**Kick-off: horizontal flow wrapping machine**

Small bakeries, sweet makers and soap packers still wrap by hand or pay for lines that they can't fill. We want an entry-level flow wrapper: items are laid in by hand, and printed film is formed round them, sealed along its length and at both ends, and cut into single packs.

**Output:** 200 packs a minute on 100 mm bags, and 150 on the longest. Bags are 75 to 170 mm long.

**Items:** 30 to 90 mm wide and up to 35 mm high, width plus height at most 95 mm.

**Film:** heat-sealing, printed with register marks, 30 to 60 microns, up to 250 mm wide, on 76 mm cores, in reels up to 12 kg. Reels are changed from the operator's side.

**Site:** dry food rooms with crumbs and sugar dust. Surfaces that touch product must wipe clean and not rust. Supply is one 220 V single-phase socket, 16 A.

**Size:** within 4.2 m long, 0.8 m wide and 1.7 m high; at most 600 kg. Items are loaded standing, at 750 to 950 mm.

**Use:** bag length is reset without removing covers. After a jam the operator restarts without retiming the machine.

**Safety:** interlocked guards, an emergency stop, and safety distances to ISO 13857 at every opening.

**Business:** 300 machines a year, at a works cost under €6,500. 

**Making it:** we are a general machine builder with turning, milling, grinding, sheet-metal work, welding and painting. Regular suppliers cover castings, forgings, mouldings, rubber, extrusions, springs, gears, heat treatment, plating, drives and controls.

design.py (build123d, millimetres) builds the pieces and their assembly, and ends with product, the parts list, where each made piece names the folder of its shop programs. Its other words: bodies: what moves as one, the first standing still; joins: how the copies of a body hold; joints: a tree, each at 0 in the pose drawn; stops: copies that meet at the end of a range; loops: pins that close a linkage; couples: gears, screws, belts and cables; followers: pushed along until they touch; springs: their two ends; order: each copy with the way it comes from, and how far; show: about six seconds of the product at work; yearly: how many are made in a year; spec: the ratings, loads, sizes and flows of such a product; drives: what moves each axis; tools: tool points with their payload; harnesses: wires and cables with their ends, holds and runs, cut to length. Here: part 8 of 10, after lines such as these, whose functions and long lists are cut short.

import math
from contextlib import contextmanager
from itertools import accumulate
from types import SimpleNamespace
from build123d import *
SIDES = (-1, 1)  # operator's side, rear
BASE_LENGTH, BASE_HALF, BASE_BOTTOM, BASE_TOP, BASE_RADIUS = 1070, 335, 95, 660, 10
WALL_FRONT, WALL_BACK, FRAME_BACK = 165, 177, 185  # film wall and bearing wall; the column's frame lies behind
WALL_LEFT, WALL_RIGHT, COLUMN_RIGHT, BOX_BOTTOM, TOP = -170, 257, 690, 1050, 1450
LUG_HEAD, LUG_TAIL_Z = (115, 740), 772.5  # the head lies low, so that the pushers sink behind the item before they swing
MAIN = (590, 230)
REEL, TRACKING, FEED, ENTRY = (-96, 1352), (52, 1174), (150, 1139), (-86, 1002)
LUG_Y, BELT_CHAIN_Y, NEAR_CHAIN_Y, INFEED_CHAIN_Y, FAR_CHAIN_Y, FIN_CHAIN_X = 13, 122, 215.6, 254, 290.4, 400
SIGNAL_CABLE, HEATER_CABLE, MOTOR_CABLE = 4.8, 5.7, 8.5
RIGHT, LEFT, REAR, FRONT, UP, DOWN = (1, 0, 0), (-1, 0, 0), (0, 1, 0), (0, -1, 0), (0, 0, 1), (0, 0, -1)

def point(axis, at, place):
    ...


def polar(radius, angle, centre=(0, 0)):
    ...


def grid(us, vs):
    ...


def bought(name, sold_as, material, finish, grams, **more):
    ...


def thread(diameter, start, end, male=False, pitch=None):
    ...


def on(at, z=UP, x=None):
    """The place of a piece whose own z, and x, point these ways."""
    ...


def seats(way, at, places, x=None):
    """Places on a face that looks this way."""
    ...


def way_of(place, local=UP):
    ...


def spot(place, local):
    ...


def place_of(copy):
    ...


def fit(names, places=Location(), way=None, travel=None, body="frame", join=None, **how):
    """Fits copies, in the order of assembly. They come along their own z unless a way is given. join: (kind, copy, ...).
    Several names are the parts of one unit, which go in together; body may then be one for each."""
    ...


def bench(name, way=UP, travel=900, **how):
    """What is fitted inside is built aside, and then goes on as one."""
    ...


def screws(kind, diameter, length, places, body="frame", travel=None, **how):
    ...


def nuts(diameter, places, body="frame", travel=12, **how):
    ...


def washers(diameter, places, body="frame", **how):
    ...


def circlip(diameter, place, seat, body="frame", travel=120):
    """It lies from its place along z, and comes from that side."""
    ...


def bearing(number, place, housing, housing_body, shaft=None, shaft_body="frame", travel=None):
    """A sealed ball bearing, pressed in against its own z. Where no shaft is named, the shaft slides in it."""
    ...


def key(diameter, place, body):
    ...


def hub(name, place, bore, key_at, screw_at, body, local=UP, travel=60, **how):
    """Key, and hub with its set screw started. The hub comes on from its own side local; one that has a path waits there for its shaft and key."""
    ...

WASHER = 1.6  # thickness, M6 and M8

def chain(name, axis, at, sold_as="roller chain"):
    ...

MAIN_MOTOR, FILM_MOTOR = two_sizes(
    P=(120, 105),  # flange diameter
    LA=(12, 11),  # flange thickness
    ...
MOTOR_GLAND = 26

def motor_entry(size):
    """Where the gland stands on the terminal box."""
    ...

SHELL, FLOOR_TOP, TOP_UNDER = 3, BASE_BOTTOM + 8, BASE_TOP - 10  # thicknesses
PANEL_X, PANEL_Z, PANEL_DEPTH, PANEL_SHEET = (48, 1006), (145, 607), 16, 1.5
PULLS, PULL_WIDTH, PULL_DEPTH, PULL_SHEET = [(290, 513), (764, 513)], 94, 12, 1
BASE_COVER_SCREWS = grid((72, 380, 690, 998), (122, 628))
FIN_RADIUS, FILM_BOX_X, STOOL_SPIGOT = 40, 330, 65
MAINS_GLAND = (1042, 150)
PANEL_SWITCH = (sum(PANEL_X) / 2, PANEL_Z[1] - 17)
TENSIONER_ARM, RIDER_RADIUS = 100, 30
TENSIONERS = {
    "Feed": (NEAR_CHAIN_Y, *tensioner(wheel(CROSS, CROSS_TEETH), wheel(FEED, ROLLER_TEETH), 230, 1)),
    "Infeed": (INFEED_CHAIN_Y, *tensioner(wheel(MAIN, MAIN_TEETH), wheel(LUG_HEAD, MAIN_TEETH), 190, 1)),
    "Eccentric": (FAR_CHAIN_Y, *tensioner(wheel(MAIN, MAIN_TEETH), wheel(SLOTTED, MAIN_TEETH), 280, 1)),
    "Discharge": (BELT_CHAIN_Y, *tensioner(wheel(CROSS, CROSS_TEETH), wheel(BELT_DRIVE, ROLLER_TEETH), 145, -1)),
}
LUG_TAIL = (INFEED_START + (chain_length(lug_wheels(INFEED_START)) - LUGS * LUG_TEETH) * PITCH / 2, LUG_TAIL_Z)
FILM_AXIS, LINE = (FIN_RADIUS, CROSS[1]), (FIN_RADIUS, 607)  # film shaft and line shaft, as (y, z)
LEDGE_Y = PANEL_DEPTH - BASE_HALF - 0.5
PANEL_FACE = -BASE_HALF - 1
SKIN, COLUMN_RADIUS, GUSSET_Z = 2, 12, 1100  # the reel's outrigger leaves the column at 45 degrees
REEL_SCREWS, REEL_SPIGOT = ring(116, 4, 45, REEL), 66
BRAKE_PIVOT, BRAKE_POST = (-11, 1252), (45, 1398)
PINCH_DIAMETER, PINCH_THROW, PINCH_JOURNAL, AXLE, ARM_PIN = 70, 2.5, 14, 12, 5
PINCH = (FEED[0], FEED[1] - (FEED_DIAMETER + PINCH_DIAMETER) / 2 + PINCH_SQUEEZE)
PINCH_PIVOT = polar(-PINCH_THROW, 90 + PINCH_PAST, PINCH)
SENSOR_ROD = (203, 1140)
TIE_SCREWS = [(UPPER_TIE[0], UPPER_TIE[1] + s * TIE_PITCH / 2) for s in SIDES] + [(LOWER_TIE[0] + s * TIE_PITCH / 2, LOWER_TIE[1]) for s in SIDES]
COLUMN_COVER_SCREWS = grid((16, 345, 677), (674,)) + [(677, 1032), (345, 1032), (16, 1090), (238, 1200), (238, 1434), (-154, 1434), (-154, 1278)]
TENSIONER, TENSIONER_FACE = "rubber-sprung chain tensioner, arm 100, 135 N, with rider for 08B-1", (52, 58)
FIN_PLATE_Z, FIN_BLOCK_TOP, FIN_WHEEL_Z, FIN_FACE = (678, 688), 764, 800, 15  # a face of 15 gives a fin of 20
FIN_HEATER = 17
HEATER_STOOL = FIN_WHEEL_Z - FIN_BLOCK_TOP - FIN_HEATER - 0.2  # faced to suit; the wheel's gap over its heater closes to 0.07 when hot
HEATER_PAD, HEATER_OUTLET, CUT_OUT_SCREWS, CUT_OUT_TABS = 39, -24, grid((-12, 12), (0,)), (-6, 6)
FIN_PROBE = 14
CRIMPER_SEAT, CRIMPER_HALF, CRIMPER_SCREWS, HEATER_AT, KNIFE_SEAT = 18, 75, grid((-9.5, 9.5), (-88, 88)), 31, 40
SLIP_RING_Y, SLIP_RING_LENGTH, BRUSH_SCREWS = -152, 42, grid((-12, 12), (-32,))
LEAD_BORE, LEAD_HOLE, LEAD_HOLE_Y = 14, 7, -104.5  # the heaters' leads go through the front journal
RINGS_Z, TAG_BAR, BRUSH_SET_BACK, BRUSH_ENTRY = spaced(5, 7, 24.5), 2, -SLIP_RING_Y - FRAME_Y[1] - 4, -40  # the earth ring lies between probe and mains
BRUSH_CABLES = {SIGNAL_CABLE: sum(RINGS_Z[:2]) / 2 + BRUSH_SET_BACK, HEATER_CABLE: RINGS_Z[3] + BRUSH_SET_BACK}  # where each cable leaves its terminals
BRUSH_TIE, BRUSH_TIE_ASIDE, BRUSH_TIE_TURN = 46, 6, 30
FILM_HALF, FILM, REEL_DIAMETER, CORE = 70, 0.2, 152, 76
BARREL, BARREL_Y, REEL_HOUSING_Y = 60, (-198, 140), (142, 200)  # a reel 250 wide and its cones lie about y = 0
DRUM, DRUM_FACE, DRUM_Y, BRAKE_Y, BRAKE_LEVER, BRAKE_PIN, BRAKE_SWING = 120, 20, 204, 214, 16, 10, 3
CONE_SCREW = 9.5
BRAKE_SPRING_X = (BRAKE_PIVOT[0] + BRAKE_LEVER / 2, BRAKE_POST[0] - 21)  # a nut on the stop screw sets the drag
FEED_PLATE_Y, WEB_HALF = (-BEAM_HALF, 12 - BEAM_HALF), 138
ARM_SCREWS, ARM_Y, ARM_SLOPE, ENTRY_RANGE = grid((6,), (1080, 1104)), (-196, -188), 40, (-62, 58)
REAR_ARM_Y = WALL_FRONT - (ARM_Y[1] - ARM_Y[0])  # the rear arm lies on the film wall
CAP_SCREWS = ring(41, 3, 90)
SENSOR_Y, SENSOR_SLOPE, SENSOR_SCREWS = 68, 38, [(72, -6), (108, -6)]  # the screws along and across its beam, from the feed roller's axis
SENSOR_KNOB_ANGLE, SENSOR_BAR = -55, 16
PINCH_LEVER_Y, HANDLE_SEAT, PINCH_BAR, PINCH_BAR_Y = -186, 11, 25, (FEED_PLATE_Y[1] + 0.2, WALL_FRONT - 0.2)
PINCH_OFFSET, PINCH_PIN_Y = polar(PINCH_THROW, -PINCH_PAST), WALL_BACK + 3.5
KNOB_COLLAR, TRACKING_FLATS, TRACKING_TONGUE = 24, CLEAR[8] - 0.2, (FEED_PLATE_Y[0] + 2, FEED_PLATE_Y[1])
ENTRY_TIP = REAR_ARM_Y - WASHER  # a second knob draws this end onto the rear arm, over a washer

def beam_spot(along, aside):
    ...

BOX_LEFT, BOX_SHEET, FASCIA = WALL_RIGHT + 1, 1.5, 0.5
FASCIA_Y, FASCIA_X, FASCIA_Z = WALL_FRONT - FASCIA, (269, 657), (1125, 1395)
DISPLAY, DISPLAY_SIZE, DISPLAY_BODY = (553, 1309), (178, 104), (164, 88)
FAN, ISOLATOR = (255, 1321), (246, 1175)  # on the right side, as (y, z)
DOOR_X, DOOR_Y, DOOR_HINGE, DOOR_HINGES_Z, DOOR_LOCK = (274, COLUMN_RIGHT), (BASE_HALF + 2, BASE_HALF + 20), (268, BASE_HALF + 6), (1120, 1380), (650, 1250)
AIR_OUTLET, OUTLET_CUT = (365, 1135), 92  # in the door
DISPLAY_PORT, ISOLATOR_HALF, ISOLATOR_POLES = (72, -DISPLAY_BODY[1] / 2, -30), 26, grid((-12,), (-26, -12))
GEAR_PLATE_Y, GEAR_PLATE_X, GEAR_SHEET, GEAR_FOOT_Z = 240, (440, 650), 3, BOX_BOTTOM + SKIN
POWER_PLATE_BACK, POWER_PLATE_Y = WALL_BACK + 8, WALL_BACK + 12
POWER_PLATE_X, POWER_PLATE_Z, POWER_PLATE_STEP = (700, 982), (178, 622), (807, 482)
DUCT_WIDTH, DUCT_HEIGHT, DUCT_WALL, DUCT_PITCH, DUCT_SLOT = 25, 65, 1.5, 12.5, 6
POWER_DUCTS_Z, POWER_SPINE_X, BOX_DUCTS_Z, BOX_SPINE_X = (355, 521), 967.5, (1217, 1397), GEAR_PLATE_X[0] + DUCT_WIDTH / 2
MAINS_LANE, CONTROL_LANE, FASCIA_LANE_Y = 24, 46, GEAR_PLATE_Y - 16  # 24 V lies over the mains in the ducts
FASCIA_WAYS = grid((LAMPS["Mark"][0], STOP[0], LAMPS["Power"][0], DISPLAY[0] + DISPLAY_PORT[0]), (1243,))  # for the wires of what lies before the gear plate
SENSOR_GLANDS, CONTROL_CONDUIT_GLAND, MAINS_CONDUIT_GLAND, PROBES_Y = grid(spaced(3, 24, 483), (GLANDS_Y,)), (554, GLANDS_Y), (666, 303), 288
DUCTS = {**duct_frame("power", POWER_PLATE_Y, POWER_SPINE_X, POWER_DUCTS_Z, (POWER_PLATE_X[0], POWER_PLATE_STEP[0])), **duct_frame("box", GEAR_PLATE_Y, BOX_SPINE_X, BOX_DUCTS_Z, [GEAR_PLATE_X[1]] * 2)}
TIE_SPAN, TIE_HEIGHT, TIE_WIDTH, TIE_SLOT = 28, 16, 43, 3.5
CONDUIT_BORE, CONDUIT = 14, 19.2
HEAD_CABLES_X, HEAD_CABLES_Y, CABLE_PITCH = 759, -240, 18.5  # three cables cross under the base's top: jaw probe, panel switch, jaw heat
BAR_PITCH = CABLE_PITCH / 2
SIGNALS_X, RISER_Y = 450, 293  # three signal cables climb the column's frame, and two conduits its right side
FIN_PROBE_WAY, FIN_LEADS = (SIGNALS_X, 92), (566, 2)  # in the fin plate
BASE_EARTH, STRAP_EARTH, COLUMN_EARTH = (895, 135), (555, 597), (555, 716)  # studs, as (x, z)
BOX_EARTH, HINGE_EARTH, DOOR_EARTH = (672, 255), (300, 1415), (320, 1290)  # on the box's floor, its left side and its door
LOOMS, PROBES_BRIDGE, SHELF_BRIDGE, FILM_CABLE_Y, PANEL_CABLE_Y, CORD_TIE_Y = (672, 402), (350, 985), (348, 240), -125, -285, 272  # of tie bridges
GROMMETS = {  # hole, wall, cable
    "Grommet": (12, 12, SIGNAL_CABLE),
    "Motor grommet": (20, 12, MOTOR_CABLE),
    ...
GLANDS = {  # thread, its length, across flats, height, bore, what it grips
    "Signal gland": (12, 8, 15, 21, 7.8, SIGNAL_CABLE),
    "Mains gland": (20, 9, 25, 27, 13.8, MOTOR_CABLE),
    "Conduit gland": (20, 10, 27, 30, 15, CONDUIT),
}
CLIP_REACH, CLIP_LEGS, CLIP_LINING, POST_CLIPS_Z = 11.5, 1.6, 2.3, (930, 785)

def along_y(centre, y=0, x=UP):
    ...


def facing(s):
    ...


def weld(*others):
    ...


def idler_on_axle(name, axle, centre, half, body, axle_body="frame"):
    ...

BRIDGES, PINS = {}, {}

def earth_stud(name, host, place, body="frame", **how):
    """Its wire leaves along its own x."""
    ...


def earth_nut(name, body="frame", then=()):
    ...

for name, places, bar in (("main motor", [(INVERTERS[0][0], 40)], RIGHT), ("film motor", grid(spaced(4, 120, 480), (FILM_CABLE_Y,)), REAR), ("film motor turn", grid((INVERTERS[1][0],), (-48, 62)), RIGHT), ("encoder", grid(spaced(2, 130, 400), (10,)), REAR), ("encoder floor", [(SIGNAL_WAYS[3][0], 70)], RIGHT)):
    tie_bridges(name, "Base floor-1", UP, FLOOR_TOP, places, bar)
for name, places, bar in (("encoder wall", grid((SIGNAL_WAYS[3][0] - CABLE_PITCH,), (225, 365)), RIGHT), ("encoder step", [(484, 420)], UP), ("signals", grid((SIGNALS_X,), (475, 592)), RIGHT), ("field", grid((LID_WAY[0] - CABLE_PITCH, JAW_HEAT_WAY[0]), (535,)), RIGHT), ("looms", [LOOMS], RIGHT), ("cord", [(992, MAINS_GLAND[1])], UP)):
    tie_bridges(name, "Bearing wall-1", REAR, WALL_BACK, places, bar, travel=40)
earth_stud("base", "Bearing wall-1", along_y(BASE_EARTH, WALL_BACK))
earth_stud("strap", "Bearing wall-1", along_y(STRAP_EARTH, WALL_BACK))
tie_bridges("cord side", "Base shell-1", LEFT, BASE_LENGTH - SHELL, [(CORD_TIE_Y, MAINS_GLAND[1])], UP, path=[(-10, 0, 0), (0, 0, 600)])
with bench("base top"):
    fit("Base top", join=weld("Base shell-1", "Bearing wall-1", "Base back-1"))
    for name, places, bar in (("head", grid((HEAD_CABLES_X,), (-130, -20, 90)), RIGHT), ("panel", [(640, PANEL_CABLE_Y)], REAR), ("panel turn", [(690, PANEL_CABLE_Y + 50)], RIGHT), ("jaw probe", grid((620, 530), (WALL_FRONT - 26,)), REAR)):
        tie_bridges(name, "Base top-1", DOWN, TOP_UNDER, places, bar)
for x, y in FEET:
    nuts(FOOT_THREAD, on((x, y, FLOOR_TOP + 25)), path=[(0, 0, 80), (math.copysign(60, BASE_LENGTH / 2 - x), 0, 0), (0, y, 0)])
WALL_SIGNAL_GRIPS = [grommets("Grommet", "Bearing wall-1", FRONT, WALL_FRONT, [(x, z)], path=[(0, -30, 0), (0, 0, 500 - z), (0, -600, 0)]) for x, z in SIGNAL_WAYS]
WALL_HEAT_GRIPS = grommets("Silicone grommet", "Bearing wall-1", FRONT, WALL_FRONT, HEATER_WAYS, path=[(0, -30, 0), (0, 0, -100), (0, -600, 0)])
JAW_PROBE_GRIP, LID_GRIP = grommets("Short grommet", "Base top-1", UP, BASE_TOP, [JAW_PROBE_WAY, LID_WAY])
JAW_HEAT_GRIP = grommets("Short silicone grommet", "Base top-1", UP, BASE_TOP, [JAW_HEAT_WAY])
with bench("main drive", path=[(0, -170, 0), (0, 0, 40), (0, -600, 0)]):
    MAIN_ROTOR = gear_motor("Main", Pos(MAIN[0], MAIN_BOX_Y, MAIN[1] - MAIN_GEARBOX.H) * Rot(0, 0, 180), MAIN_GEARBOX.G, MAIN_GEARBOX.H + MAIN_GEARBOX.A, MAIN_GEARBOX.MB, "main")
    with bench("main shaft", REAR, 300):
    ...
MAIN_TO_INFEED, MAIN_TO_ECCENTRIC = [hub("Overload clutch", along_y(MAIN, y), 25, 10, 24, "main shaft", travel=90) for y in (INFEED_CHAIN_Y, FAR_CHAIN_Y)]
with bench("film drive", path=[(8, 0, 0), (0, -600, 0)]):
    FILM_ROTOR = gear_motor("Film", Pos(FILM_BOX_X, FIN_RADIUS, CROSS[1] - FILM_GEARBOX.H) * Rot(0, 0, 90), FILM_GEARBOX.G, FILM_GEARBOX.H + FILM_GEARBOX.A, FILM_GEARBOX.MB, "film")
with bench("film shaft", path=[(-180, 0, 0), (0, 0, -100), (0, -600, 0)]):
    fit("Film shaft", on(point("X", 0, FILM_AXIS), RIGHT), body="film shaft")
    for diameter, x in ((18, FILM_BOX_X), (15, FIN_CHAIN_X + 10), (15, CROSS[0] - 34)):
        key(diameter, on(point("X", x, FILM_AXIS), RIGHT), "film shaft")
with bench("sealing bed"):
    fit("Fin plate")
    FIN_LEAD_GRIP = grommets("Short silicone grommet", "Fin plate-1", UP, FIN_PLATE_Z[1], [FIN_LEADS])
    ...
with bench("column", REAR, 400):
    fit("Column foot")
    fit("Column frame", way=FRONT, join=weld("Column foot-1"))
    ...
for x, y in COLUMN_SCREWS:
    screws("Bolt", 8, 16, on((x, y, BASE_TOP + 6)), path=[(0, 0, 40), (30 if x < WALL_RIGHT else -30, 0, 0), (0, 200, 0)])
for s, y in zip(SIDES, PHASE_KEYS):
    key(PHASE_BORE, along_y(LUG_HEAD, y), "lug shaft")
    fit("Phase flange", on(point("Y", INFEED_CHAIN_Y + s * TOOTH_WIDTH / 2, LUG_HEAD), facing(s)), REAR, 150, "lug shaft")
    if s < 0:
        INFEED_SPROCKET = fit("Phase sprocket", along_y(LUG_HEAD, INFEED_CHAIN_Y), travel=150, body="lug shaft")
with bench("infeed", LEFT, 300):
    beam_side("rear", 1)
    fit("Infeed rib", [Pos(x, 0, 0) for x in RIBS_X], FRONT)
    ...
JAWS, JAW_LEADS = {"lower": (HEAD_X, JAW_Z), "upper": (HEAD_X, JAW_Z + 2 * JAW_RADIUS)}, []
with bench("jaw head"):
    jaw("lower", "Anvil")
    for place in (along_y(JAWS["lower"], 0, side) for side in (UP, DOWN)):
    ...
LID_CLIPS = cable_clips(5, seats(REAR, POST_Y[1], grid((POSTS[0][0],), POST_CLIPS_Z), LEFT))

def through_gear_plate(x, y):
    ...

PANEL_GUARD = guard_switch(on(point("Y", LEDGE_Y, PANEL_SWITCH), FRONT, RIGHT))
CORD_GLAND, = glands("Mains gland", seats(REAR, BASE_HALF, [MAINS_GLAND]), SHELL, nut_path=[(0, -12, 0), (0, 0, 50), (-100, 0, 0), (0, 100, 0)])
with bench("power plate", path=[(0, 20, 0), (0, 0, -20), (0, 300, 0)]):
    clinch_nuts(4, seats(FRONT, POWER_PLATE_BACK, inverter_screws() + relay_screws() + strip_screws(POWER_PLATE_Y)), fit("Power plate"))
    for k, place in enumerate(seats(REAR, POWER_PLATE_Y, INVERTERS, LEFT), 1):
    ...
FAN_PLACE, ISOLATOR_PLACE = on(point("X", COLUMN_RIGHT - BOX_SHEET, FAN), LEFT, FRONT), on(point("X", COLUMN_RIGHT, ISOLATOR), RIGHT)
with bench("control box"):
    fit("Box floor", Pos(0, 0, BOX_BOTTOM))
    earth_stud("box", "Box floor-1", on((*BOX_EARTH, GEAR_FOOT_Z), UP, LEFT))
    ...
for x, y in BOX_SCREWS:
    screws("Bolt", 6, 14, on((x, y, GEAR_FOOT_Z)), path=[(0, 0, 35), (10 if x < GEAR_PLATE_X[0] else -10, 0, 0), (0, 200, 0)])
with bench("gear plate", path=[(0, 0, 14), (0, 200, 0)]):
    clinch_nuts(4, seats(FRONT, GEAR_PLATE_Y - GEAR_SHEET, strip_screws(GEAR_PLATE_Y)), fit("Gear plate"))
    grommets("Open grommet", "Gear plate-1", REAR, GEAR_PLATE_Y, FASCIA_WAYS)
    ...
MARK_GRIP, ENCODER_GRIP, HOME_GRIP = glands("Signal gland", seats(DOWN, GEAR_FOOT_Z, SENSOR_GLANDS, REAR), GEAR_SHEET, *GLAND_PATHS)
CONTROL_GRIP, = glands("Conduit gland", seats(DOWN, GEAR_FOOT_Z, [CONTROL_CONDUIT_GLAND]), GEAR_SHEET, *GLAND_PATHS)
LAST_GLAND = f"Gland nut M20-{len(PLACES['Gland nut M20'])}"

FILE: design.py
with bench("pinch roller", FRONT, 400):
    fit("Pinch axle", along_y(PINCH_PIVOT), body="pinch lever")
    fit("Pinch roller", along_y(PINCH), body="pinch roller")
    fit("Pinch sleeve", along_y(PINCH), body="pinch roller", join=("glue", "Pinch roller-1"))
    for s in SIDES:
        bearing(6004, on(point("Y", s * (WEB_HALF - 12), PINCH), facing(s)), "Pinch roller-1", "pinch roller", "Pinch axle-1", "pinch lever", 80)
        circlip(20, on(point("Y", s * WEB_HALF, PINCH), facing(s)), "Pinch axle-1", "pinch lever")
PINCH_PIN = fit("Arm pin", on(point("Y", PINCH_PIN_Y, PINCH_PIVOT)) * Pos(0, 0, -15), body="pinch lever", join=("press", "Pinch axle-1"), path=[(0, 0, 23), (50, 0, 0), (0, 200, 0)])


def film_idler(name, centre, body, axle_body, clips):
    axle = fit(name, along_y(centre), FRONT, body=axle_body)
    idler_on_axle("Film idler", axle, centre, WEB_HALF, body, axle_body)
    for s in clips:
        circlip(AXLE, on(point("Y", s * WEB_HALF, centre), facing(s)), axle, axle_body)


with bench("tracking roller", FRONT, 400):
    film_idler("Tracking axle", TRACKING, "tracking roller", "frame", SIDES)
SENSOR_PLACE = on(point("Y", SENSOR_Y, FEED), FRONT, point("Y", 0, polar(1, SENSOR_SLOPE)))
with bench("mark sensor", FRONT, 400):
    fit("Sensor rod", along_y(SENSOR_ROD, (WALL_FRONT + FEED_PLATE_Y[1]) / 2))
    fit("Sensor bracket", Pos(0, SENSOR_Y + 14, 0), REAR)
    fit("Sensor knob", on(point("Y", SENSOR_Y + 19, polar(38, SENSOR_KNOB_ANGLE, SENSOR_ROD)), point("Y", 0, polar(1, SENSOR_KNOB_ANGLE))))
    fit("Mark sensor", SENSOR_PLACE)
    screws("Button screw", 4, 35, [SENSOR_PLACE * Pos(x, y, 14) for x, y in SENSOR_SCREWS])
screws("Cap screw", 8, 35, seats(REAR, WALL_BACK, [SENSOR_ROD]))
fit("Feed plate", way=FRONT)
screws("Cap screw", 6, 20, seats(FRONT, FEED_PLATE_Y[0] + 6, TIE_SCREWS))
washers(8, seats(FRONT, FEED_PLATE_Y[0], [SENSOR_ROD]))
screws("Cap screw", 8, 35, seats(FRONT, FEED_PLATE_Y[0] - WASHER, [SENSOR_ROD]))
bearing(6002, on(point("Y", FEED_PLATE_Y[1], FEED), FRONT), "Feed plate-1", "frame", "Feed roller-1", "feed roller", 20)
CAP_PLACE = on(point("Y", FEED_PLATE_Y[0] + 3, FEED), FRONT, RIGHT)
fit("Bearing cap", CAP_PLACE)
screws("Button screw", 4, 10, [CAP_PLACE * Pos(x, y, 3) for x, y in CAP_SCREWS])
fit("Pinch hub", along_y(PINCH_PIVOT), FRONT, body="pinch lever")
screws("Set screw", 5, 6, on((PINCH_PIVOT[0], PINCH_LEVER_Y + 19, PINCH_PIVOT[1] - 12), DOWN), "pinch lever")
fit("Pinch handle", on(point("Y", PINCH_LEVER_Y, PINCH_PIVOT)), travel=20, body="pinch lever")
fit("Knob collar", on(point("Y", FEED_PLATE_Y[0], TRACKING), FRONT))
fit(["Tracking knob", "Tracking knob ring"], on(point("Y", FEED_PLATE_Y[0] - KNOB_COLLAR, TRACKING), FRONT))
fit("Arm block", way=FRONT)
with bench("entry roller", LEFT, 400):
    film_idler("Entry axle", ENTRY, "entry roller", "entry slide", [1])
    fit("Entry boss", along_y(ENTRY), FRONT, body="entry slide", join=("press", "Entry axle-1"))
fit("Entry arm", way=FRONT)
screws("Button screw", 6, 50, seats(FRONT, ARM_Y[0], ARM_SCREWS))
fit("Entry knob", on(point("Y", ARM_Y[0], ENTRY), FRONT), body="entry slide")
fit("Entry arm", Pos(0, REAR_ARM_Y - ARM_Y[0], 0), LEFT)
screws("Button screw", 6, 16, seats(FRONT, REAR_ARM_Y, ARM_SCREWS))
washers(8, along_y(ENTRY, ENTRY_TIP), "entry slide", path=[(-100, 0, 0)])
fit("Entry knob", along_y(ENTRY, WALL_FRONT), body="entry slide")

# Reel and brake
fit("Reel housing", along_y(REEL), FRONT)
screws("Cap screw", 8, 35, seats(FRONT, WALL_FRONT - 18, REEL_SCREWS))
for place in (on(point("Y", REEL_HOUSING_Y[0] + 15, REEL), FRONT), along_y(REEL, REEL_HOUSING_Y[1] - 15)):
    bearing(6205, place, "Reel housing-1", "frame", "Reel spindle-1", "reel")
fit("Reel spindle", along_y(REEL), FRONT, body="reel")
circlip(25, along_y(REEL, REEL_HOUSING_Y[1]), "Reel spindle-1", "reel")
key(25, along_y(REEL, DRUM_Y + 17), "reel")
hub("Brake drum", along_y(REEL, DRUM_Y), 25, 17, 27, "reel", path=[(0, 60, 0), (30, 0, 0), (0, 300, 0)])
fit("Reel barrel", along_y(REEL), FRONT, 450, "reel")
for s in (1, -1):
    place = on(point("Y", s * FILM_HALF, REEL), facing(s), RIGHT)
    fit("Reel cone", place, FRONT, body="reel")
    screws("Set screw", 6, 10, place * on((BARREL / 2 + 6, 0, CONE_SCREW), RIGHT), "reel")
    if s > 0:
        fit("Film reel", along_y(REEL), FRONT, body="reel")
fit("Reel nut", on(point("Y", BARREL_Y[0], REEL), FRONT), body="reel")
fit("Brake pivot", along_y(BRAKE_PIVOT))
washers(8, seats(FRONT, WALL_FRONT, [BRAKE_PIVOT]))
screws("Cap screw", 8, 35, seats(FRONT, WALL_FRONT - WASHER, [BRAKE_PIVOT]))
with bench("brake shoe", REAR, 200):
    fit("Brake lever", along_y(BRAKE_PIVOT, BRAKE_Y), body="brake")
    fit("Brake pad", along_y(REEL, BRAKE_Y), LEFT, body="brake", join=("glue", "Brake lever-1"))
circlip(BRAKE_PIN, along_y(BRAKE_PIVOT, BRAKE_Y + 8.1), "Brake pivot-1")
fit("Brake spring", on((BRAKE_SPRING_X[0], BRAKE_Y, BRAKE_POST[1]), RIGHT), REAR)
nuts(8, on((BRAKE_SPRING_X[1], BRAKE_Y, BRAKE_POST[1]), RIGHT), path=[(0, 200, 0)])
screws("Bolt", 8, 50, on((BRAKE_POST[0] + 10, BRAKE_Y, BRAKE_POST[1]), RIGHT))

# Chains
for name, (y, pivot, (_, rider, _)) in TENSIONERS.items():
    s, face, other = (1, WALL_BACK, WALL_FRONT) if y > WALL_BACK else (-1, WALL_FRONT, WALL_BACK)
    place = on(point("Y", face, pivot), facing(s), (rider[0] - pivot[0], 0, rider[1] - pivot[1]))
    bought(f"{name} chain rider", TENSIONER, "acetal (POM)", "white plastic", 90, threads=[thread(10, (0, 0, TENSIONER_FACE[0]), (0, 0, TENSIONER_FACE[1]), male=True)])
    with bench(f"{name.lower()} tensioner", path=[(0, 10, 0), (0, 0, -50 if pivot[1] > 500 else 10), (0, 300, 0)] if s > 0 else [(0, -10, 0), (0, 0, 50), (0, -600, 0)]):
        fit("Chain tensioner", place)
        fit(f"{name} chain rider", place * Pos(TENSIONER_ARM, 0, 0), facing(s if abs(y - face) > TENSIONER_FACE[1] else -s))
    screws("Bolt", 8, 25, seats(facing(-s), other, [pivot]), path=[(0, -27, 0), (0, 0, 520 - pivot[1]), (0, -600, 0)] if s > 0 else [(0, 27, 0), (30, 0, 0), (0, 300, 0)])
for name, (y, _, _) in TENSIONERS.items():
    chain(name, "Y", y)
chain("Fin", "X", FIN_CHAIN_X)

# Door, covers and film
earth_nut("hinge")
LOCK_PLACE = on(point("Y", DOOR_Y[1], DOOR_LOCK), REAR, RIGHT)

fit("Lock tongue", LOCK_PLACE, body="door lock", path=[(-30, 0, 0), (0, 200, 0)])
with bench("box door", path=[(0, 0, 22), (0, 200, 0)]):
    fit("Box door", body="box door")
    fit("Hinge socket", [Pos(*DOOR_HINGE, z) for z in DOOR_HINGES_Z], LEFT, body="box door", join=weld("Box door-1"))
    fit(["Lock housing", "Lock barrel"], LOCK_PLACE, body=["box door", "door lock"], join=("snap", "Box door-1"))
    fit(["Outlet grille", "Outlet mat"], along_y(AIR_OUTLET, DOOR_Y[1], RIGHT), body="box door", join=("snap", "Box door-1"))
    earth_stud("door", "Box door-1", on(point("Y", DOOR_Y[1] - BOX_SHEET, DOOR_EARTH), FRONT), "box door")
    earth_nut("door", "box door")
fit("Column cover", way=REAR)
screws("Button screw", 5, 8, seats(REAR, BASE_HALF + PANEL_SHEET, COLUMN_COVER_SCREWS))
fit("Base cover", way=REAR)
screws("Button screw", 5, 8, seats(REAR, BASE_HALF + PANEL_SHEET, BASE_COVER_SCREWS))
with bench("front panel", FRONT, 200):
    fit("Front panel", body="front panel")
    fit("Guard switch target", on((PANEL_SWITCH[0], PANEL_FACE + PANEL_SHEET, PANEL_SWITCH[1] - 25), REAR, RIGHT), body="front panel", join=("glue", "Front panel-1"))
    fit("Panel pull", seats(REAR, PANEL_FACE + PANEL_SHEET, PULLS, RIGHT), body="front panel", join=weld("Front panel-1"))
fit("Film web", in_place="threaded")

# ---------------------------------------------------------------- Wiring
# Supply: 220 V 1-phase, fused 16 A; cord 3x2.5 to strip X1, and 4 mm2 through the isolator Q0 to three breakers.
# Q1 C16, contactor K1, 2.5 mm2: inverter U1 with the main motor 0.75 kW, and U2 with the film motor 0.37 kW, 4x1.5 screened.
# Q2 C10 with 30 mA earth-fault trip, K1's third pole, 1.5 mm2 to strip X3, then 3x0.75 silicone: relay V1, brushes, slip rings, a thermal fuse a shaft, and the crimpers' 4 x 300 W;
#   relay V2, a cut-out each, and the fin heaters' 2 x 250 W.
# Q3 C2, 0.75 mm2 to strip X2: fan 14 W, supply G1, and by their selectors the heat controllers A1 (fin) and A2 (jaws),
#   which read type K probes and drive the relays with 12 V.
# G1 24 V 2.5 A, 0 V earthed, 0.5 mm2: PLC, display, lamps and safety relay K2. Buttons, mark sensor, home switch and encoder
#   pull the PLC's inputs to 0 V; its outputs give each inverter a run signal and a pulse train for speed.
# Emergency stop S0, lid switch and panel switch lie in series in both channels of K2, which drops K1 and so both drives,
#   the heaters and the slip rings. The PLC stops both drives when a clutch is thrown out and the home switch misses its beat.
# The control wires share the ducts, so they too are insulated for 300/500 V. Two wires at one terminal share a twin ferrule.
HARNESSES = []
BREAKOUTS, BRANCH_WIDTH, BEND_ROOM, FERRULE_LEAD, SLACK = 25, 18, 18, 11, 0.3


def harness(name, after=LAST_GLAND):
    HARNESSES.append({"name": name, "after": after, "ends": {}, "holds": {}, "runs": []})


def add_to(kind, name, words):
    HARNESSES[-1][kind][name] = words
    return name


def end(tag, names, **more):
    """Neighbouring terminals that one branch reaches."""
    group = [PINS[f"{tag}.{name}"] for name in names.split()]
    for pin in group:
        pin.end = f"{tag}-{group[0].name}"
    middle = tuple(round(sum(c) / len(group), 2) for c in zip(*[pin.at for pin in group]))
    if pin.by.startswith(("ring", "fork")):
        more["row"] = way_of(place_of(pin.on))
    if pin.after:
        more["after"] = pin.after
    return add_to("ends", pin.end, {"on": group[len(group) // 2].on, "by": pin.by, "at": middle, "out": pin.out, "pins": {pin.name: pin.at for pin in group}, **more})


def outlet(copy, local, out, by="lead", **more):
    """Where a unit's own cable leaves it."""
    return add_to("ends", copy, {"on": copy, "by": by, "at": spot(place_of(copy), local), "out": way_of(place_of(copy), out), **more})


def hold(at, along, **holder):
    return add_to("holds", f"h{len(HARNESSES[-1]['holds']) + 1}", {**holder, "at": at, "along": along})


def ties(name, diameter, aside=0, which=slice(None), **more):
    return [hold(spot(place_of(copy), (aside, 0, TIE_HEIGHT + diameter / 2)), way_of(place_of(copy), REAR), tie=copy, **more) for copy in BRIDGES[name][which]]


def grip(copy):
    """The hold that a grommet, gland or clip gives."""
    name, place = copy.rsplit("-", 1)[0], place_of(copy)
    if name in GROMMETS or name in GLANDS:
        return hold(spot(place, (0, 0, -GROMMETS[name][1] / 2 if name in GROMMETS else GLANDS[name][3] / 2)), way_of(place), by=copy)
    return hold(spot(place, (-CLIP_REACH, 0, int(name[-1]) / 2 + CLIP_LINING)), way_of(place, REAR), by=copy)


def run(*via, springy=False, **how):
    """Ends and holds with the points between them. A span that begins with its length hangs free.
    In the others wires are dressed by hand, and a springy cable goes straight from hold to hold."""
    stops, holds = [k for k, item in enumerate(via) if isinstance(item, str)], HARNESSES[-1]["holds"]
    for first, last in zip(stops, stops[1:]):
        start, *rest = via[first : last + 1]
        if isinstance(rest[0], int):
            span = {"via": [start, *rest]}
        elif springy:
            span = {"via": [start, round(math.dist(holds[start]["at"], holds[rest[0]]["at"]) + SLACK, 1), *rest]}
        else:
            span = {"via": [start, 0, *rest], "dressed": True}
        HARNESSES[-1]["runs"].append({**span, **how})


def connect(lines):
    """Each line is a net, its terminals in turn, the wire, and its amps."""
    for net, keys, wire, amps in lines:
        chain_ = [f"{PINS[key].end}.{PINS[key].name}" for key in keys.split()]
        HARNESSES[-1].setdefault("wires", []).extend([net, a, b, wire, amps] for a, b in zip(chain_, chain_[1:]))


def cable(kind, diameter, cores, *via):
    """Its cores (net, colour, amps) go to the pins of both ends in turn."""
    run(*via, springy=True)
    first, last = (HARNESSES[-1]["ends"][via[k]].get("pins", "12345") for k in (0, -1))
    HARNESSES[-1]["cables"] = [{"kind": kind, "d": diameter, "from": via[0], "to": via[-1], "cores": [[net, a, b, colour, amps] for (net, colour, amps), a, b in zip(cores, first, last)]}]


def duct_at(at):
    """The duct that a point lies in, and the point's place along it."""
    for name, duct in DUCTS.items():
        x, y, z = (duct.place.inverse() * Pos(at)).position
        if abs(x) < duct.length / 2 and abs(y) < DUCT_WIDTH / 2 and 0 < z < DUCT_HEIGHT:
            return name, x
    return None, None


def branches(lines):
    """The terminals of these lines that no branch reaches yet, in groups of close neighbours."""
    groups = []
    for pin in sorted((PINS[key] for key in {key for _, keys, _, _ in lines for key in keys.split()}), key=lambda pin: (pin.tag, pin.out, pin.at)):
        if not hasattr(pin, "end"):
            if not groups or (pin.tag, pin.out) != (groups[-1][0].tag, groups[-1][0].out) or pin.at[0] - groups[-1][0].at[0] > BRANCH_WIDTH:
                groups.append([])
            groups[-1].append(pin)
    return groups


def ducted(lines, root, *lanes):
    """Leads each branch to the nearest level stretch of a lane, and along that to the hold root, at which all lanes begin."""
    lanes = [[HARNESSES[-1]["holds"][root]["at"], *lane] for lane in lanes]
    marks = [list(accumulate(map(math.dist, lane, lane[1:]), initial=0)) for lane in lanes]  # of each corner, from the root
    waiting = [[] for _ in lanes]
    for group in branches(lines):
        name, pin = end(group[0].tag, " ".join(pin.name for pin in group)), group[0]
        x, y, z = HARNESSES[-1]["ends"][name]["at"]
        lead = pin.lead or [(x, y, z + FERRULE_LEAD * pin.out[2])]
        x, _, z = lead[-1]
        _, k, j = min((abs(a[2] - z), k, j) for k, lane in enumerate(lanes) for j, (a, b) in enumerate(zip(lane, lane[1:])) if a[2] == b[2] and (a[0] - x) * (b[0] - x) <= 0)
        foot = (x, *lanes[k][j][1:])
        duct, along = duct_at(foot)
        if duct:
            DUCTS[duct].gaps.append((along, math.copysign(1, z - foot[2]), max(3, (group[-1].at[0] - pin.at[0]) / 2) + 1.5))
        waiting[k].append((marks[k][j] + abs(x - lanes[k][j][0]), name, (lead if pin.lead or pin.out[2] else [(x, foot[1], z)]) + [foot]))
    for lane, mark, tails in zip(lanes, marks, waiting):
        for s in range(int(mark[-1]) // BREAKOUTS * BREAKOUTS, -1, -BREAKOUTS):
            joining = [tail for tail in tails if tail[0] > s + BEND_ROOM or not s]
            if s and (len(joining) < 2 or min(abs(s - corner) for corner in mark) < BEND_ROOM + 4):
                continue
            j = sum(corner <= s for corner in mark) - 1
            way = (Vector(lane[j + 1]) - lane[j]).normalized()
            at = spot(Pos(lane[j]), way * (s - mark[j]))
            breakout = hold(at, tuple(way)) if s else root
            for far, name, points in joining:
                corners = [corner for corner, at_mark in zip(lane, mark) if s < at_mark < far - BEND_ROOM + 4][::-1]
                run(name, *points, *corners, breakout)
            tails = [tail for tail in tails if tail not in joining] + [(s, breakout, [])]


def pair(net, live, neutral, size, amps):
    return [(f"L{net}", live, f"{size} mm2 brown", amps), (f"N{net}", neutral, f"{size} mm2 blue", amps)]


def earthed(keys, size):
    return "PE", keys, f"{size} mm2 green-yellow", 0


def signals(colour, amps, **nets):
    return [(net, keys, f"0.5 mm2 {colour}", amps) for net, chains in nets.items() for keys in chains.split(", ")]


def mains_cores(live, neutral, amps):
    return [(live, "brown", amps), (neutral, "blue", amps), ("PE", "green-yellow", 0)]


def riser(s, height, gland, rise, over):
    """A loom's way from the power plate's ducts up to the control box, in a conduit. Gives its first tie, and its lane in the ducts."""
    (tie,), x, y = ties("looms", CONDUIT, -10 * s), LOOMS[0] - 10 * s, POWER_PLATE_Y + height
    bends = (x, WALL_BACK + TIE_HEIGHT + CONDUIT / 2, rise[0]), (RISER_X, RISER_Y + 10 * s, rise[1])
    run(tie, *bends, *ties("riser", CONDUIT, 10 * s, after="@column"), *over, gland, cover=f"conduit {CONDUIT_BORE}")
    return tie, [(u, y, POWER_DUCTS_Z[k // 2]) for k, u in enumerate((x, POWER_SPINE_X, POWER_SPINE_X, POWER_PLATE_STEP[0]))]


# Power plate and control box
RISER_X = COLUMN_RIGHT - SKIN - TIE_HEIGHT - CONDUIT / 2
POWER_LINES = [
    *pair("", "X1.L Q0.1", "X1.N Q0.3", 4, 15.5),
    *pair(0, "Q0.2 Q1.1", "Q0.4 Q1.3", 4, 15.5),
    *pair(0, "Q1.1 Q2.1", "Q1.3 Q2.3", 2.5, 7.9),
    *pair(0, "Q2.1 Q3.1", "Q2.3 Q3.3", 2.5, 0.5),
    *pair(1, "Q1.2 K1.1", "Q1.4 K1.3", 2.5, 7.6),
    *pair(11, "K1.2 U1.L", "K1.4 U1.N", 2.5, 7.6),
    *pair(11, "U1.L U2.L", "U1.N U2.N", 2.5, 2.6),
    ("L20", "Q2.2 K1.5", "1.5 mm2 brown", 7.4),
    *pair(2, "K1.6 V1.1", "Q2.4 X3.JN", 1.5, 7.4),
    *pair(2, "V1.1 V2.1", "X3.JN X3.FN", 1.5, 2.2),
    ("JAW", "V1.2 X3.JL", "1.5 mm2 black", 5.2),
    ("FIN", "V2.2 X3.FL", "1.5 mm2 black", 2.2),
    *pair(3, "Q3.2 X2f.L1", "Q3.4 X2f.N1", 0.75, 0.5),
    *[earthed(keys, 2.5) for keys in ("X1.E1 X2f.E1", "X1.E2 X3.E2", "X1.E3 U1.PE", "X1.E4 U2.PE")],
]


def power_wiring():
    """The mains on the power plate, and up to the isolator and strip X2."""
    harness("Power wiring")
    gland, (x, y), z = grip(MAINS_GRIP), MAINS_CONDUIT_GLAND, GEAR_FOOT_Z + 24
    poles = spot(ISOLATOR_PLACE, (0, *[sum(c) / 2 for c in zip(*ISOLATOR_POLES)]))[:2]
    run(gland, (x, y, z), (*PINS["X2f.N1"].at[:2], z + 28), end("X2f", "L1 N1 E1"))
    run(gland, (x, y, z), (*poles, z + 40), end("Q0", "2 4"))
    run(gland, (x, y, ISOLATOR[1] + 54), (*poles, ISOLATOR[1] + 54), end("Q0", "1 3"))
    ducted(POWER_LINES, *riser(1, MAINS_LANE, gland, (445, 590), []))
    connect(POWER_LINES)


power_wiring()

CONTROL_LINES = [
    *signals("red", 0.4, P24="X2f.P4 K2.A1 K2.13", COIL="K2.14 K1.A1"),
    *signals("white", 0.4, M24="X2f.M4 K2.23 K2.A2 K1.A2 U1.COM U2.COM"),
    *signals("yellow", 0.05, S11="K2.S11 X2f.S1", STOP1="X2f.S2 X3.A1", S12="X3.B2 K2.S12", S21="K2.S21 X2f.S3", STOP2="X2f.S4 X3.A3", S22="X3.B4 K2.S22", S33="K2.S33 K1.21", S34="K1.22 K2.S34"),
    *signals("grey", 0.01, READY="K2.24 X2f.READY", FAULT="U1.FAULT U2.FAULT X2f.FAULT", RUN1="X2f.RUN1 U1.RUN", SPEED1="X2f.SPEED1 U1.SPEED", RUN2="X2f.RUN2 U2.RUN", SPEED2="X2f.SPEED2 U2.SPEED"),
    *signals("violet", 0.02, JAW1="X2f.JAW1 V1.3", JAW2="X2f.JAW2 V1.4", FIN1="X2f.FIN1 V2.3", FIN2="X2f.FIN2 V2.4"),
]


def control_wiring():
    """From strip X2 down to the safety relay, inverters and heater relays."""
    harness("Control wiring")
    gland = grip(CONTROL_GRIP)
    for names in ("P4 M4 READY FAULT", "S1 S2 S3 S4", "RUN1 SPEED1 RUN2 SPEED2", "JAW1 JAW2 FIN1 FIN2"):
        branch = end("X2f", names)
        run(gland, (*CONTROL_CONDUIT_GLAND, GEAR_FOOT_Z + 20), (*HARNESSES[-1]["ends"][branch]["at"][:2], GEAR_FOOT_Z + 52), branch)
    ducted(CONTROL_LINES, *riser(-1, CONTROL_LANE, gland, (500, 615), [(RISER_X, RISER_Y - 10, 932), (*CONTROL_CONDUIT_GLAND, 970)]))
    connect(CONTROL_LINES)


control_wiring()

BOX_MAINS_LINES = [
    *pair(3, "X2.L1 G1.L Jaw.3 Fin.3", "X2.N1 G1.N A2.N A1.N", 0.75, 0.4),
    *pair(3, "X2.L2 Fan.L", "X2.N2 Fan.N", 0.75, 0.1),
    ("L31", "Fin.4 A1.L", "0.75 mm2 black", 0.03),
    ("L32", "Jaw.4 A2.L", "0.75 mm2 black", 0.03),
    *[earthed(keys, 0.75) for keys in ("X2.E1 G1.PE", "X2.E2 Fan.PE")],
]
BOX_LINES = [
    *signals("red", 0.7, P24="G1.P1 X2.P4, G1.P2 PLC.L"),
    *signals("white", 0.7, M24="G1.M1 X2.M4, G1.M2 PLC.M"),
    *signals("red", 0.1, P24="X2.P3 PLC.SS, X2.P2 Mark.1 Power.1"),
    *signals("white", 0.1, M24="X2.M3 PLC.COM, X2.M2 Power.2, X2.M1 Inch.3 Stop.1 Start.3"),
    ("M24>PE", "G1.M2 X2.E0", "0.5 mm2 green-yellow", 0),
    *signals("yellow", 0.05, S11="X2.S1 S0.11", STOP1="S0.12 X2.S2", S21="X2.S3 S0.21", STOP2="S0.22 X2.S4"),
    *signals("grey", 0.01, A="X2.A PLC.I0", B="X2.B PLC.I1", MARK="X2.MARK PLC.I2", HOME="X2.HOME PLC.I3", READY="X2.READY PLC.I4", FAULT="X2.FAULT PLC.I5", START="Start.4 PLC.I6", HALT="Stop.2 PLC.I7", INCH="Inch.4 PLC.I8"),
    *signals("grey", 0.02, SPEED1="PLC.Q0 X2.SPEED1", SPEED2="PLC.Q1 X2.SPEED2", RUN1="PLC.Q2 X2.RUN1", RUN2="PLC.Q3 X2.RUN2", LAMP="PLC.Q4 Mark.2"),
    *signals("violet", 0.02, FIN1="A1.OUT1 X2.FIN1", FIN2="A1.OUT2 X2.FIN2", JAW1="A2.OUT1 X2.JAW1", JAW2="A2.OUT2 X2.JAW2"),
]


def box_wiring():
    """From strip X2 to the supply, the PLC and the fascia, in two layers."""
    harness("Box mains wiring")
    y, (low, high), reach = GEAR_PLATE_Y + MAINS_LANE, BOX_DUCTS_Z, (BOX_LEFT, GEAR_PLATE_X[1])
    ducted(BOX_MAINS_LINES, hold((BOX_SPINE_X, y, low), RIGHT), *[[(x, y, low)] for x in reach])
    connect(BOX_MAINS_LINES)
    harness("Box control wiring")
    y = GEAR_PLATE_Y + CONTROL_LANE
    ducted(BOX_LINES, hold((BOX_SPINE_X, y, low + 2 * BREAKOUTS), UP), *[[(BOX_SPINE_X, y, z), (x, y, z)] for x, z in (*grid(reach, (low,)), (reach[1], high))])
    connect(BOX_LINES)


box_wiring()


def display_link():
    harness("Display link")
    port = outlet("Display case-1", DISPLAY_PORT, FRONT, "pluggable 3.81 4", row=RIGHT)
    x, y, z = DISPLAY[0] + DISPLAY_PORT[0], FASCIA_Y - DISPLAY_PORT[2], FASCIA_WAYS[0][1]
    run(port, *through_gear_plate(x, y), (x, PINS["PLC.V"].at[1], z), end("PLC", "V G A B"), cover="twisted")
    HARNESSES[-1]["wires"] = [[net, f"{port}.{k}", f"PLC-V.{pin}", f"0.5 mm2 {colour}", amps] for k, (net, pin, colour, amps) in enumerate((("P24", "V", "red", 0.2), ("M24", "G", "white", 0.2), ("RS485A", "A", "green", 0.01), ("RS485B", "B", "grey", 0.01)), 1)]


display_link()


# Cord, earth bonds and motors
def mains_cord():
    harness("Mains cord")
    x, z = MAINS_GLAND
    supply = add_to("ends", "supply", {"by": "open", "at": (x - 300, BASE_HALF + 30, MOTOR_CABLE / 2 + 0.5), "out": RIGHT})
    cable("3x2.5 cable", MOTOR_CABLE, mains_cores("L", "N", 15.5), supply, 385, (x - 60, BASE_HALF + 65, 115), grip(CORD_GLAND), *ties("cord side", MOTOR_CABLE), 106, *ties("cord", MOTOR_CABLE), 150, end("X1f", "L N E1"))


mains_cord()


def bond(name, size, *via, after=LAST_GLAND):
    """An earth wire between two terminals or studs."""
    harness(f"{name} bond", after)
    run(end(*via[0].split(".")), *via[1:-1], end(*via[-1].split(".")))
    connect([earthed(f"{via[0]} {via[-1]}", size)])


bond("Base", 4, "X1f.E4", 146, (900, 205, 175), "base.PE")
bond("Column", 4, "strap.PE", *[(STRAP_EARTH[0], FRAME_BACK + 20, z) for z in (TOP_UNDER - 10, BASE_TOP + 16)], "column.PE", after="@column")
bond("Box", 2.5, "X2f.E2", 95, "box.PE")
bond("Door", 2.5, "hinge.PE", 180, (300, 305, 1360), (325, 330, 1335), "door.PE", after="@box door")


def motor_cable(name, size, k, amps, *way):
    """From the terminal box along the floor and through the bearing wall to inverter k."""
    cores = [(f"U{k}{phase}", colour, amps) for phase, colour in zip("UVW", ("brown", "black", "grey"))] + [("PE", "green-yellow", 0)]
    terminal_box = outlet(f"{name} motor housing-1", spot(motor_entry(size), (0, 0, MOTOR_GLAND)), RIGHT)
    cable("4x1.5 screened cable", MOTOR_CABLE, cores, terminal_box, *way, grip(f"Motor grommet-{k}"), 116, end(f"U{k}", "U V W E"))


harness("Main motor")
motor_cable("Main", MAIN_MOTOR, 1, 3.3, 400, (785, -75, 330), (825, -70, 170), *ties("main motor", MOTOR_CABLE))
harness("Film motor")
motor_cable("Film", FILM_MOTOR, 2, 1.9, 445, (190, FILM_CABLE_Y, 380), (190, FILM_CABLE_Y, 170), *ties("film motor", MOTOR_CABLE), 122, *ties("film motor turn", MOTOR_CABLE))

# Heaters
HEAT_CABLE, PROBE_CABLE = ("3x0.75 silicone cable", HEATER_CABLE), ("2x0.22 screened green type K cable", SIGNAL_CABLE)


def brush_tie(tag, diameter):
    """On the tongue beside these terminals."""
    pin = PINS[f"{tag}.L"]
    place = place_of(pin.on)
    s = pin.out[0] * way_of(place, RIGHT)[0]
    return hold(spot(place, (s * BRUSH_TIE, BRUSH_ENTRY, BRUSH_CABLES[diameter] + BRUSH_TIE_ASIDE)), way_of(place, point("Y", 0, polar(s, s * BRUSH_TIE_TURN))), tie=pin.on)


harness("Jaw heat")
cable(*HEAT_CABLE, mains_cores("JAW", "N2", 5.2), end("upper_left", "L N PE"), 24, brush_tie("upper_left", HEATER_CABLE), 335, (745, -240, 880), (765, -280, 770), grip(JAW_HEAT_GRIP), 130, *ties("head", HEATER_CABLE, CABLE_PITCH),
      grip(WALL_HEAT_GRIPS[0]), 115, *ties("field", HEATER_CABLE, 0, slice(1, 2)), 71, end("X3f", "JL JN E2"))
harness("Jaw heat link", "Brush block-2")
cable(*HEAT_CABLE, mains_cores("JAW", "N2", 2.6), end("upper_right", "L N PE"), 24, brush_tie("upper_right", HEATER_CABLE), 235, (900, -210, 875), (900, -210, 785), brush_tie("lower_right", HEATER_CABLE), 24, end("lower_right", "L N PE"))


def cartridge_leads(name, piece, tag, place, aside):
    """Through the shaft's cross hole and bore, to be soldered to the slip ring."""
    ring_, lane = f"{name}_ring", math.copysign(LEAD_HOLE / 6, aside)
    eyelets, size, amps, *cores = {
        "Thermal fuse": ("L J", 0.75, 2.6, ("JAW", "brown"), (f"JAW {name}", "black")),
        "Crimper heater": ("J N", 0.75, 1.3, (f"JAW {name}", "black"), ("N2", "blue")),
        "Jaw thermocouple": ("K1 K2", 0.25, 0, ("JAW K1", "green"), ("JAW K2", "white")),
    }[piece]
    harness(PINS[f"{tag}.1"].on + " leads", PINS[f"{ring_}.L"].on)
    way = [(aside, -92, HEATER_AT)] * (aside < 0) + [(lane, LEAD_HOLE_Y, HEATER_AT), (lane, LEAD_HOLE_Y, 2), (lane, SLIP_RING_Y, 2)]
    run(end(tag, "1 2"), *[spot(place, local) for local in way], end(ring_, eyelets), cover="white sleeve")
    connect([(net, f"{tag}.{k} {ring_}.{eyelet}", f"{size} mm2 {colour} PTFE", amps) for k, eyelet, (net, colour) in zip("12", eyelets.split(), cores)])


for leads in JAW_LEADS:
    cartridge_leads(*leads)


def fin_heater_leads():
    """Each heater lies behind its cut-out; the swinging one's leads hang in loops."""
    harness("Fin heater leads", "Junction block-1")
    (x, y), z = FIN_LEADS, FIN_BLOCK_TOP + HEATER_STOOL + FIN_HEATER / 2
    fork = hold((x, y, FIN_PLATE_Z[1] + 14), UP)
    run(end("fixed_heater", "1 2 PE"), (x - 4, FIN_RADIUS + HEATER_OUTLET, z), (x - 3, y + 3, z - 40), fork, cover="white sleeve")
    run(end("fixed_cutout", "1 2"), (x + 2, FIN_RADIUS, z), (x + 2, y + 4, z - 40), fork, cover="white sleeve")
    run(end("swing_heater", "1 2 PE"), 185, (x + 4, HEATER_OUTLET - FIN_RADIUS + 6, z), (x + 12, y, z - 10), fork, cover="white sleeve")
    run(end("swing_cutout", "1 2"), 130, (x - 2, 10 - FIN_RADIUS, z), (x, y - 2, z - 14), fork, cover="white sleeve")
    run(fork, grip(FIN_LEAD_GRIP), (x, y, FIN_PLATE_Z[0] - 14), end("junction", "L N PE"))
    for kind in ("fixed", "swing"):
        connect([("FIN", f"junction.L {kind}_cutout.1", "0.75 mm2 brown PTFE", 1.1), (f"FIN {kind}", f"{kind}_cutout.2 {kind}_heater.1", "0.75 mm2 black PTFE", 1.1),
                 ("N2", f"{kind}_heater.2 junction.N", "0.75 mm2 blue PTFE", 1.1), ("PE", f"{kind}_heater.PE junction.PE", "0.75 mm2 green-yellow PTFE", 0)])


fin_heater_leads()

harness("Fin heat")
cable(*HEAT_CABLE, mains_cores("FIN", "N2", 2.2), end("junction_feed", "L N PE"), 34, grip(FIN_CLIPS[0]), 67, grip(FIN_CLIPS[1]), 145, grip(WALL_HEAT_GRIPS[1]), 98, *ties("field", HEATER_CABLE, -BAR_PITCH, slice(1)), 71, end("X3f", "FL FN E1"))


# Probes, sensors and guard switches
def to_controller(k, aside, turn, climb, arrival):
    """From the bearing wall up the column's frame and the box's left side, with the lengths of its last three bends."""
    return (grip(WALL_SIGNAL_GRIPS[k - 1]), 115, *ties("frame", SIGNAL_CABLE, aside), turn, *ties("probes", SIGNAL_CABLE, aside - BAR_PITCH), climb,
            grip(PROBE_GRIPS[k - 1]), *ties("box", SIGNAL_CABLE, aside - BAR_PITCH, slice(k + 1)), arrival, end(f"A{k}", "K1 K2"))


def probe_cores(name):
    return [(f"{name} K1", "green", 0), (f"{name} K2", "white", 0)]


def sensor_cores(*nets):
    return [("P24", "brown", 0.05), ("M24", "blue", 0.05)] + [(net, colour, 0.01) for net, colour in zip(nets, ("black", "white", "green-yellow"))]


harness("Fin probe")
cable(*PROBE_CABLE, probe_cores("FIN"), outlet("Fin thermocouple-1", (0, 0, FIN_PROBE), UP), 145, (470, 125, 765), grip(FIN_PROBE_GRIP), 124, *to_controller(1, 0, 118, 140, 140))
harness("Jaw probe")
cable(*PROBE_CABLE, probe_cores("JAW"), end("upper_left", "K1 K2"), 24, brush_tie("upper_left", SIGNAL_CABLE), 330, (730, -205, 885), (725, -260, 780), grip(JAW_PROBE_GRIP), 130, *ties("head", SIGNAL_CABLE, -CABLE_PITCH),
      145, *ties("jaw probe", SIGNAL_CABLE, -BAR_PITCH), 85, *to_controller(2, CABLE_PITCH, 146, 149, 160))

harness("Encoder")
cable("5x0.14 screened cable", SIGNAL_CABLE, sensor_cores("A", "B", "PE"), outlet("Encoder case-1", (0, 25, 22), REAR), 200, *ties("encoder", SIGNAL_CABLE), 105, *ties("encoder floor", SIGNAL_CABLE), grip(WALL_SIGNAL_GRIPS[3]),
      125, *ties("encoder wall", SIGNAL_CABLE, CABLE_PITCH), 85, *ties("encoder step", SIGNAL_CABLE), 86, *ties("signals", SIGNAL_CABLE, -CABLE_PITCH), *ties("frame", SIGNAL_CABLE, -CABLE_PITCH), 138, grip(ENCODER_GRIP), 90, end("X2f", "P2 M2 A B E0"))
harness("Home switch")
cable("3x0.34 cable", SIGNAL_CABLE, sensor_cores("HOME"), outlet("Home switch-1", (0, 0, 50), UP), 165, grip(HOME_GRIP), 90, end("X2f", "P3 M3 HOME"))
harness("Mark sensor", "@mark sensor")
cable("3x0.34 white cable", SIGNAL_CABLE, sensor_cores("MARK"), add_to("ends", "sensor", {"on": "Mark sensor-1", "by": "lead", "at": point("Y", SENSOR_Y, beam_spot(108, -24)), "out": point("Y", 0, polar(1, SENSOR_SLOPE - 90))}),
      310, (310, 90, 1155), (338, 100, 1112), (310, 105, 1062), (255, 125, 1040), grip(FILM_WALL_GRIPS[1]), 146, *ties("shelf", SIGNAL_CABLE), 148, (430, 260, 1005), grip(MARK_GRIP), 90, end("X2f", "P1 M1 MARK"))


def guard_cores(*nets):
    return [(net, colour, 0.05) for net, colour in zip(nets, ("brown", "white", "blue", "black"))]


harness("Lid switch")
cable("4x0.25 cable", SIGNAL_CABLE, guard_cores("STOP1", "LID1", "STOP2", "LID2"), outlet(LID_GUARD, (-34, 0, 6.5), LEFT), 130, *map(grip, LID_CLIPS), grip(LID_GRIP), *ties("field", SIGNAL_CABLE, CABLE_PITCH, slice(1)), 71, end("X3f", "A1 A2 A3 A4"))
harness("Panel switch")
x, z = PANEL_SWITCH[0] + 64, PANEL_SWITCH[1]
cable("4x0.25 cable", SIGNAL_CABLE, guard_cores("LID1", "S12", "LID2", "S22"), outlet(PANEL_GUARD, (34, 0, 6.5), RIGHT), 182, (x, LEDGE_Y - 6.5, z - 20), (x, LEDGE_Y + 15, z - 40), (x + 15, PANEL_CABLE_Y, z),
      *ties("panel", SIGNAL_CABLE), 80, *ties("panel turn", SIGNAL_CABLE), 137, *ties("head", SIGNAL_CABLE), grip(WALL_SIGNAL_GRIPS[2]), 115, *ties("field", SIGNAL_CABLE, -CABLE_PITCH, slice(1, 2)), 71, end("X3f", "B1 B2 B3 B4"))


# ---------------------------------------------------------------- Motion
JOINTS, STOPS, COUPLES, FOLLOWERS, SPRINGS = [], [], [], [], []


def joint(body, kind, at, axis, carrier="frame", ends=(), **more):
    """A joint is named after the body that it moves. ends: the two copies that meet at each end of its range."""
    JOINTS.append({"name": body, "type": kind, "on": carrier, "moves": body, "at": at, "axis": axis, **more})
    STOPS.extend({"joint": body, "at": value, "between": pair_} for value, pair_ in zip(more.get("range", ()), ends) if pair_)


def turns_about_y(body, centre, carrier="frame", y=0, **more):
    joint(body, "hinge", point("Y", y, centre), REAR, carrier, **more)


def couple(follower, driver, between, **how):
    COUPLES.append({"follows": follower, "drive": driver, "between": between, **how})


# Lugs and jaws
MAIN_RATIO, FILM_RATIO = 7.5, 10
turns_about_y("main shaft", MAIN, y=WALL_FRONT)
joint("film shaft", "hinge", point("X", FILM_BOX_X, FILM_AXIS), RIGHT)
for name, rotor, ratio in (("Main", MAIN_ROTOR, MAIN_RATIO), ("Film", FILM_ROTOR, FILM_RATIO)):
    joint(f"{name.lower()} rotor", "hinge", spot(rotor, (0, 0, 0)), way_of(rotor))
    couple(f"{name.lower()} rotor", f"{name.lower()} shaft", [f"{name} gearbox worm-1", f"{name} gearbox hollow shaft-1"], ratio=ratio, unit=True)
turns_about_y("lug shaft", LUG_HEAD)
couple("lug shaft", "main shaft", [INFEED_SPROCKET, MAIN_TO_INFEED], belt="Infeed chain-1")
turns_about_y("tail sprocket", LUG_TAIL, y=LUG_Y)
couple("tail sprocket", "lug shaft", ["Idler sprocket-2", LUG_SPROCKET], belt="Lug chain-1")
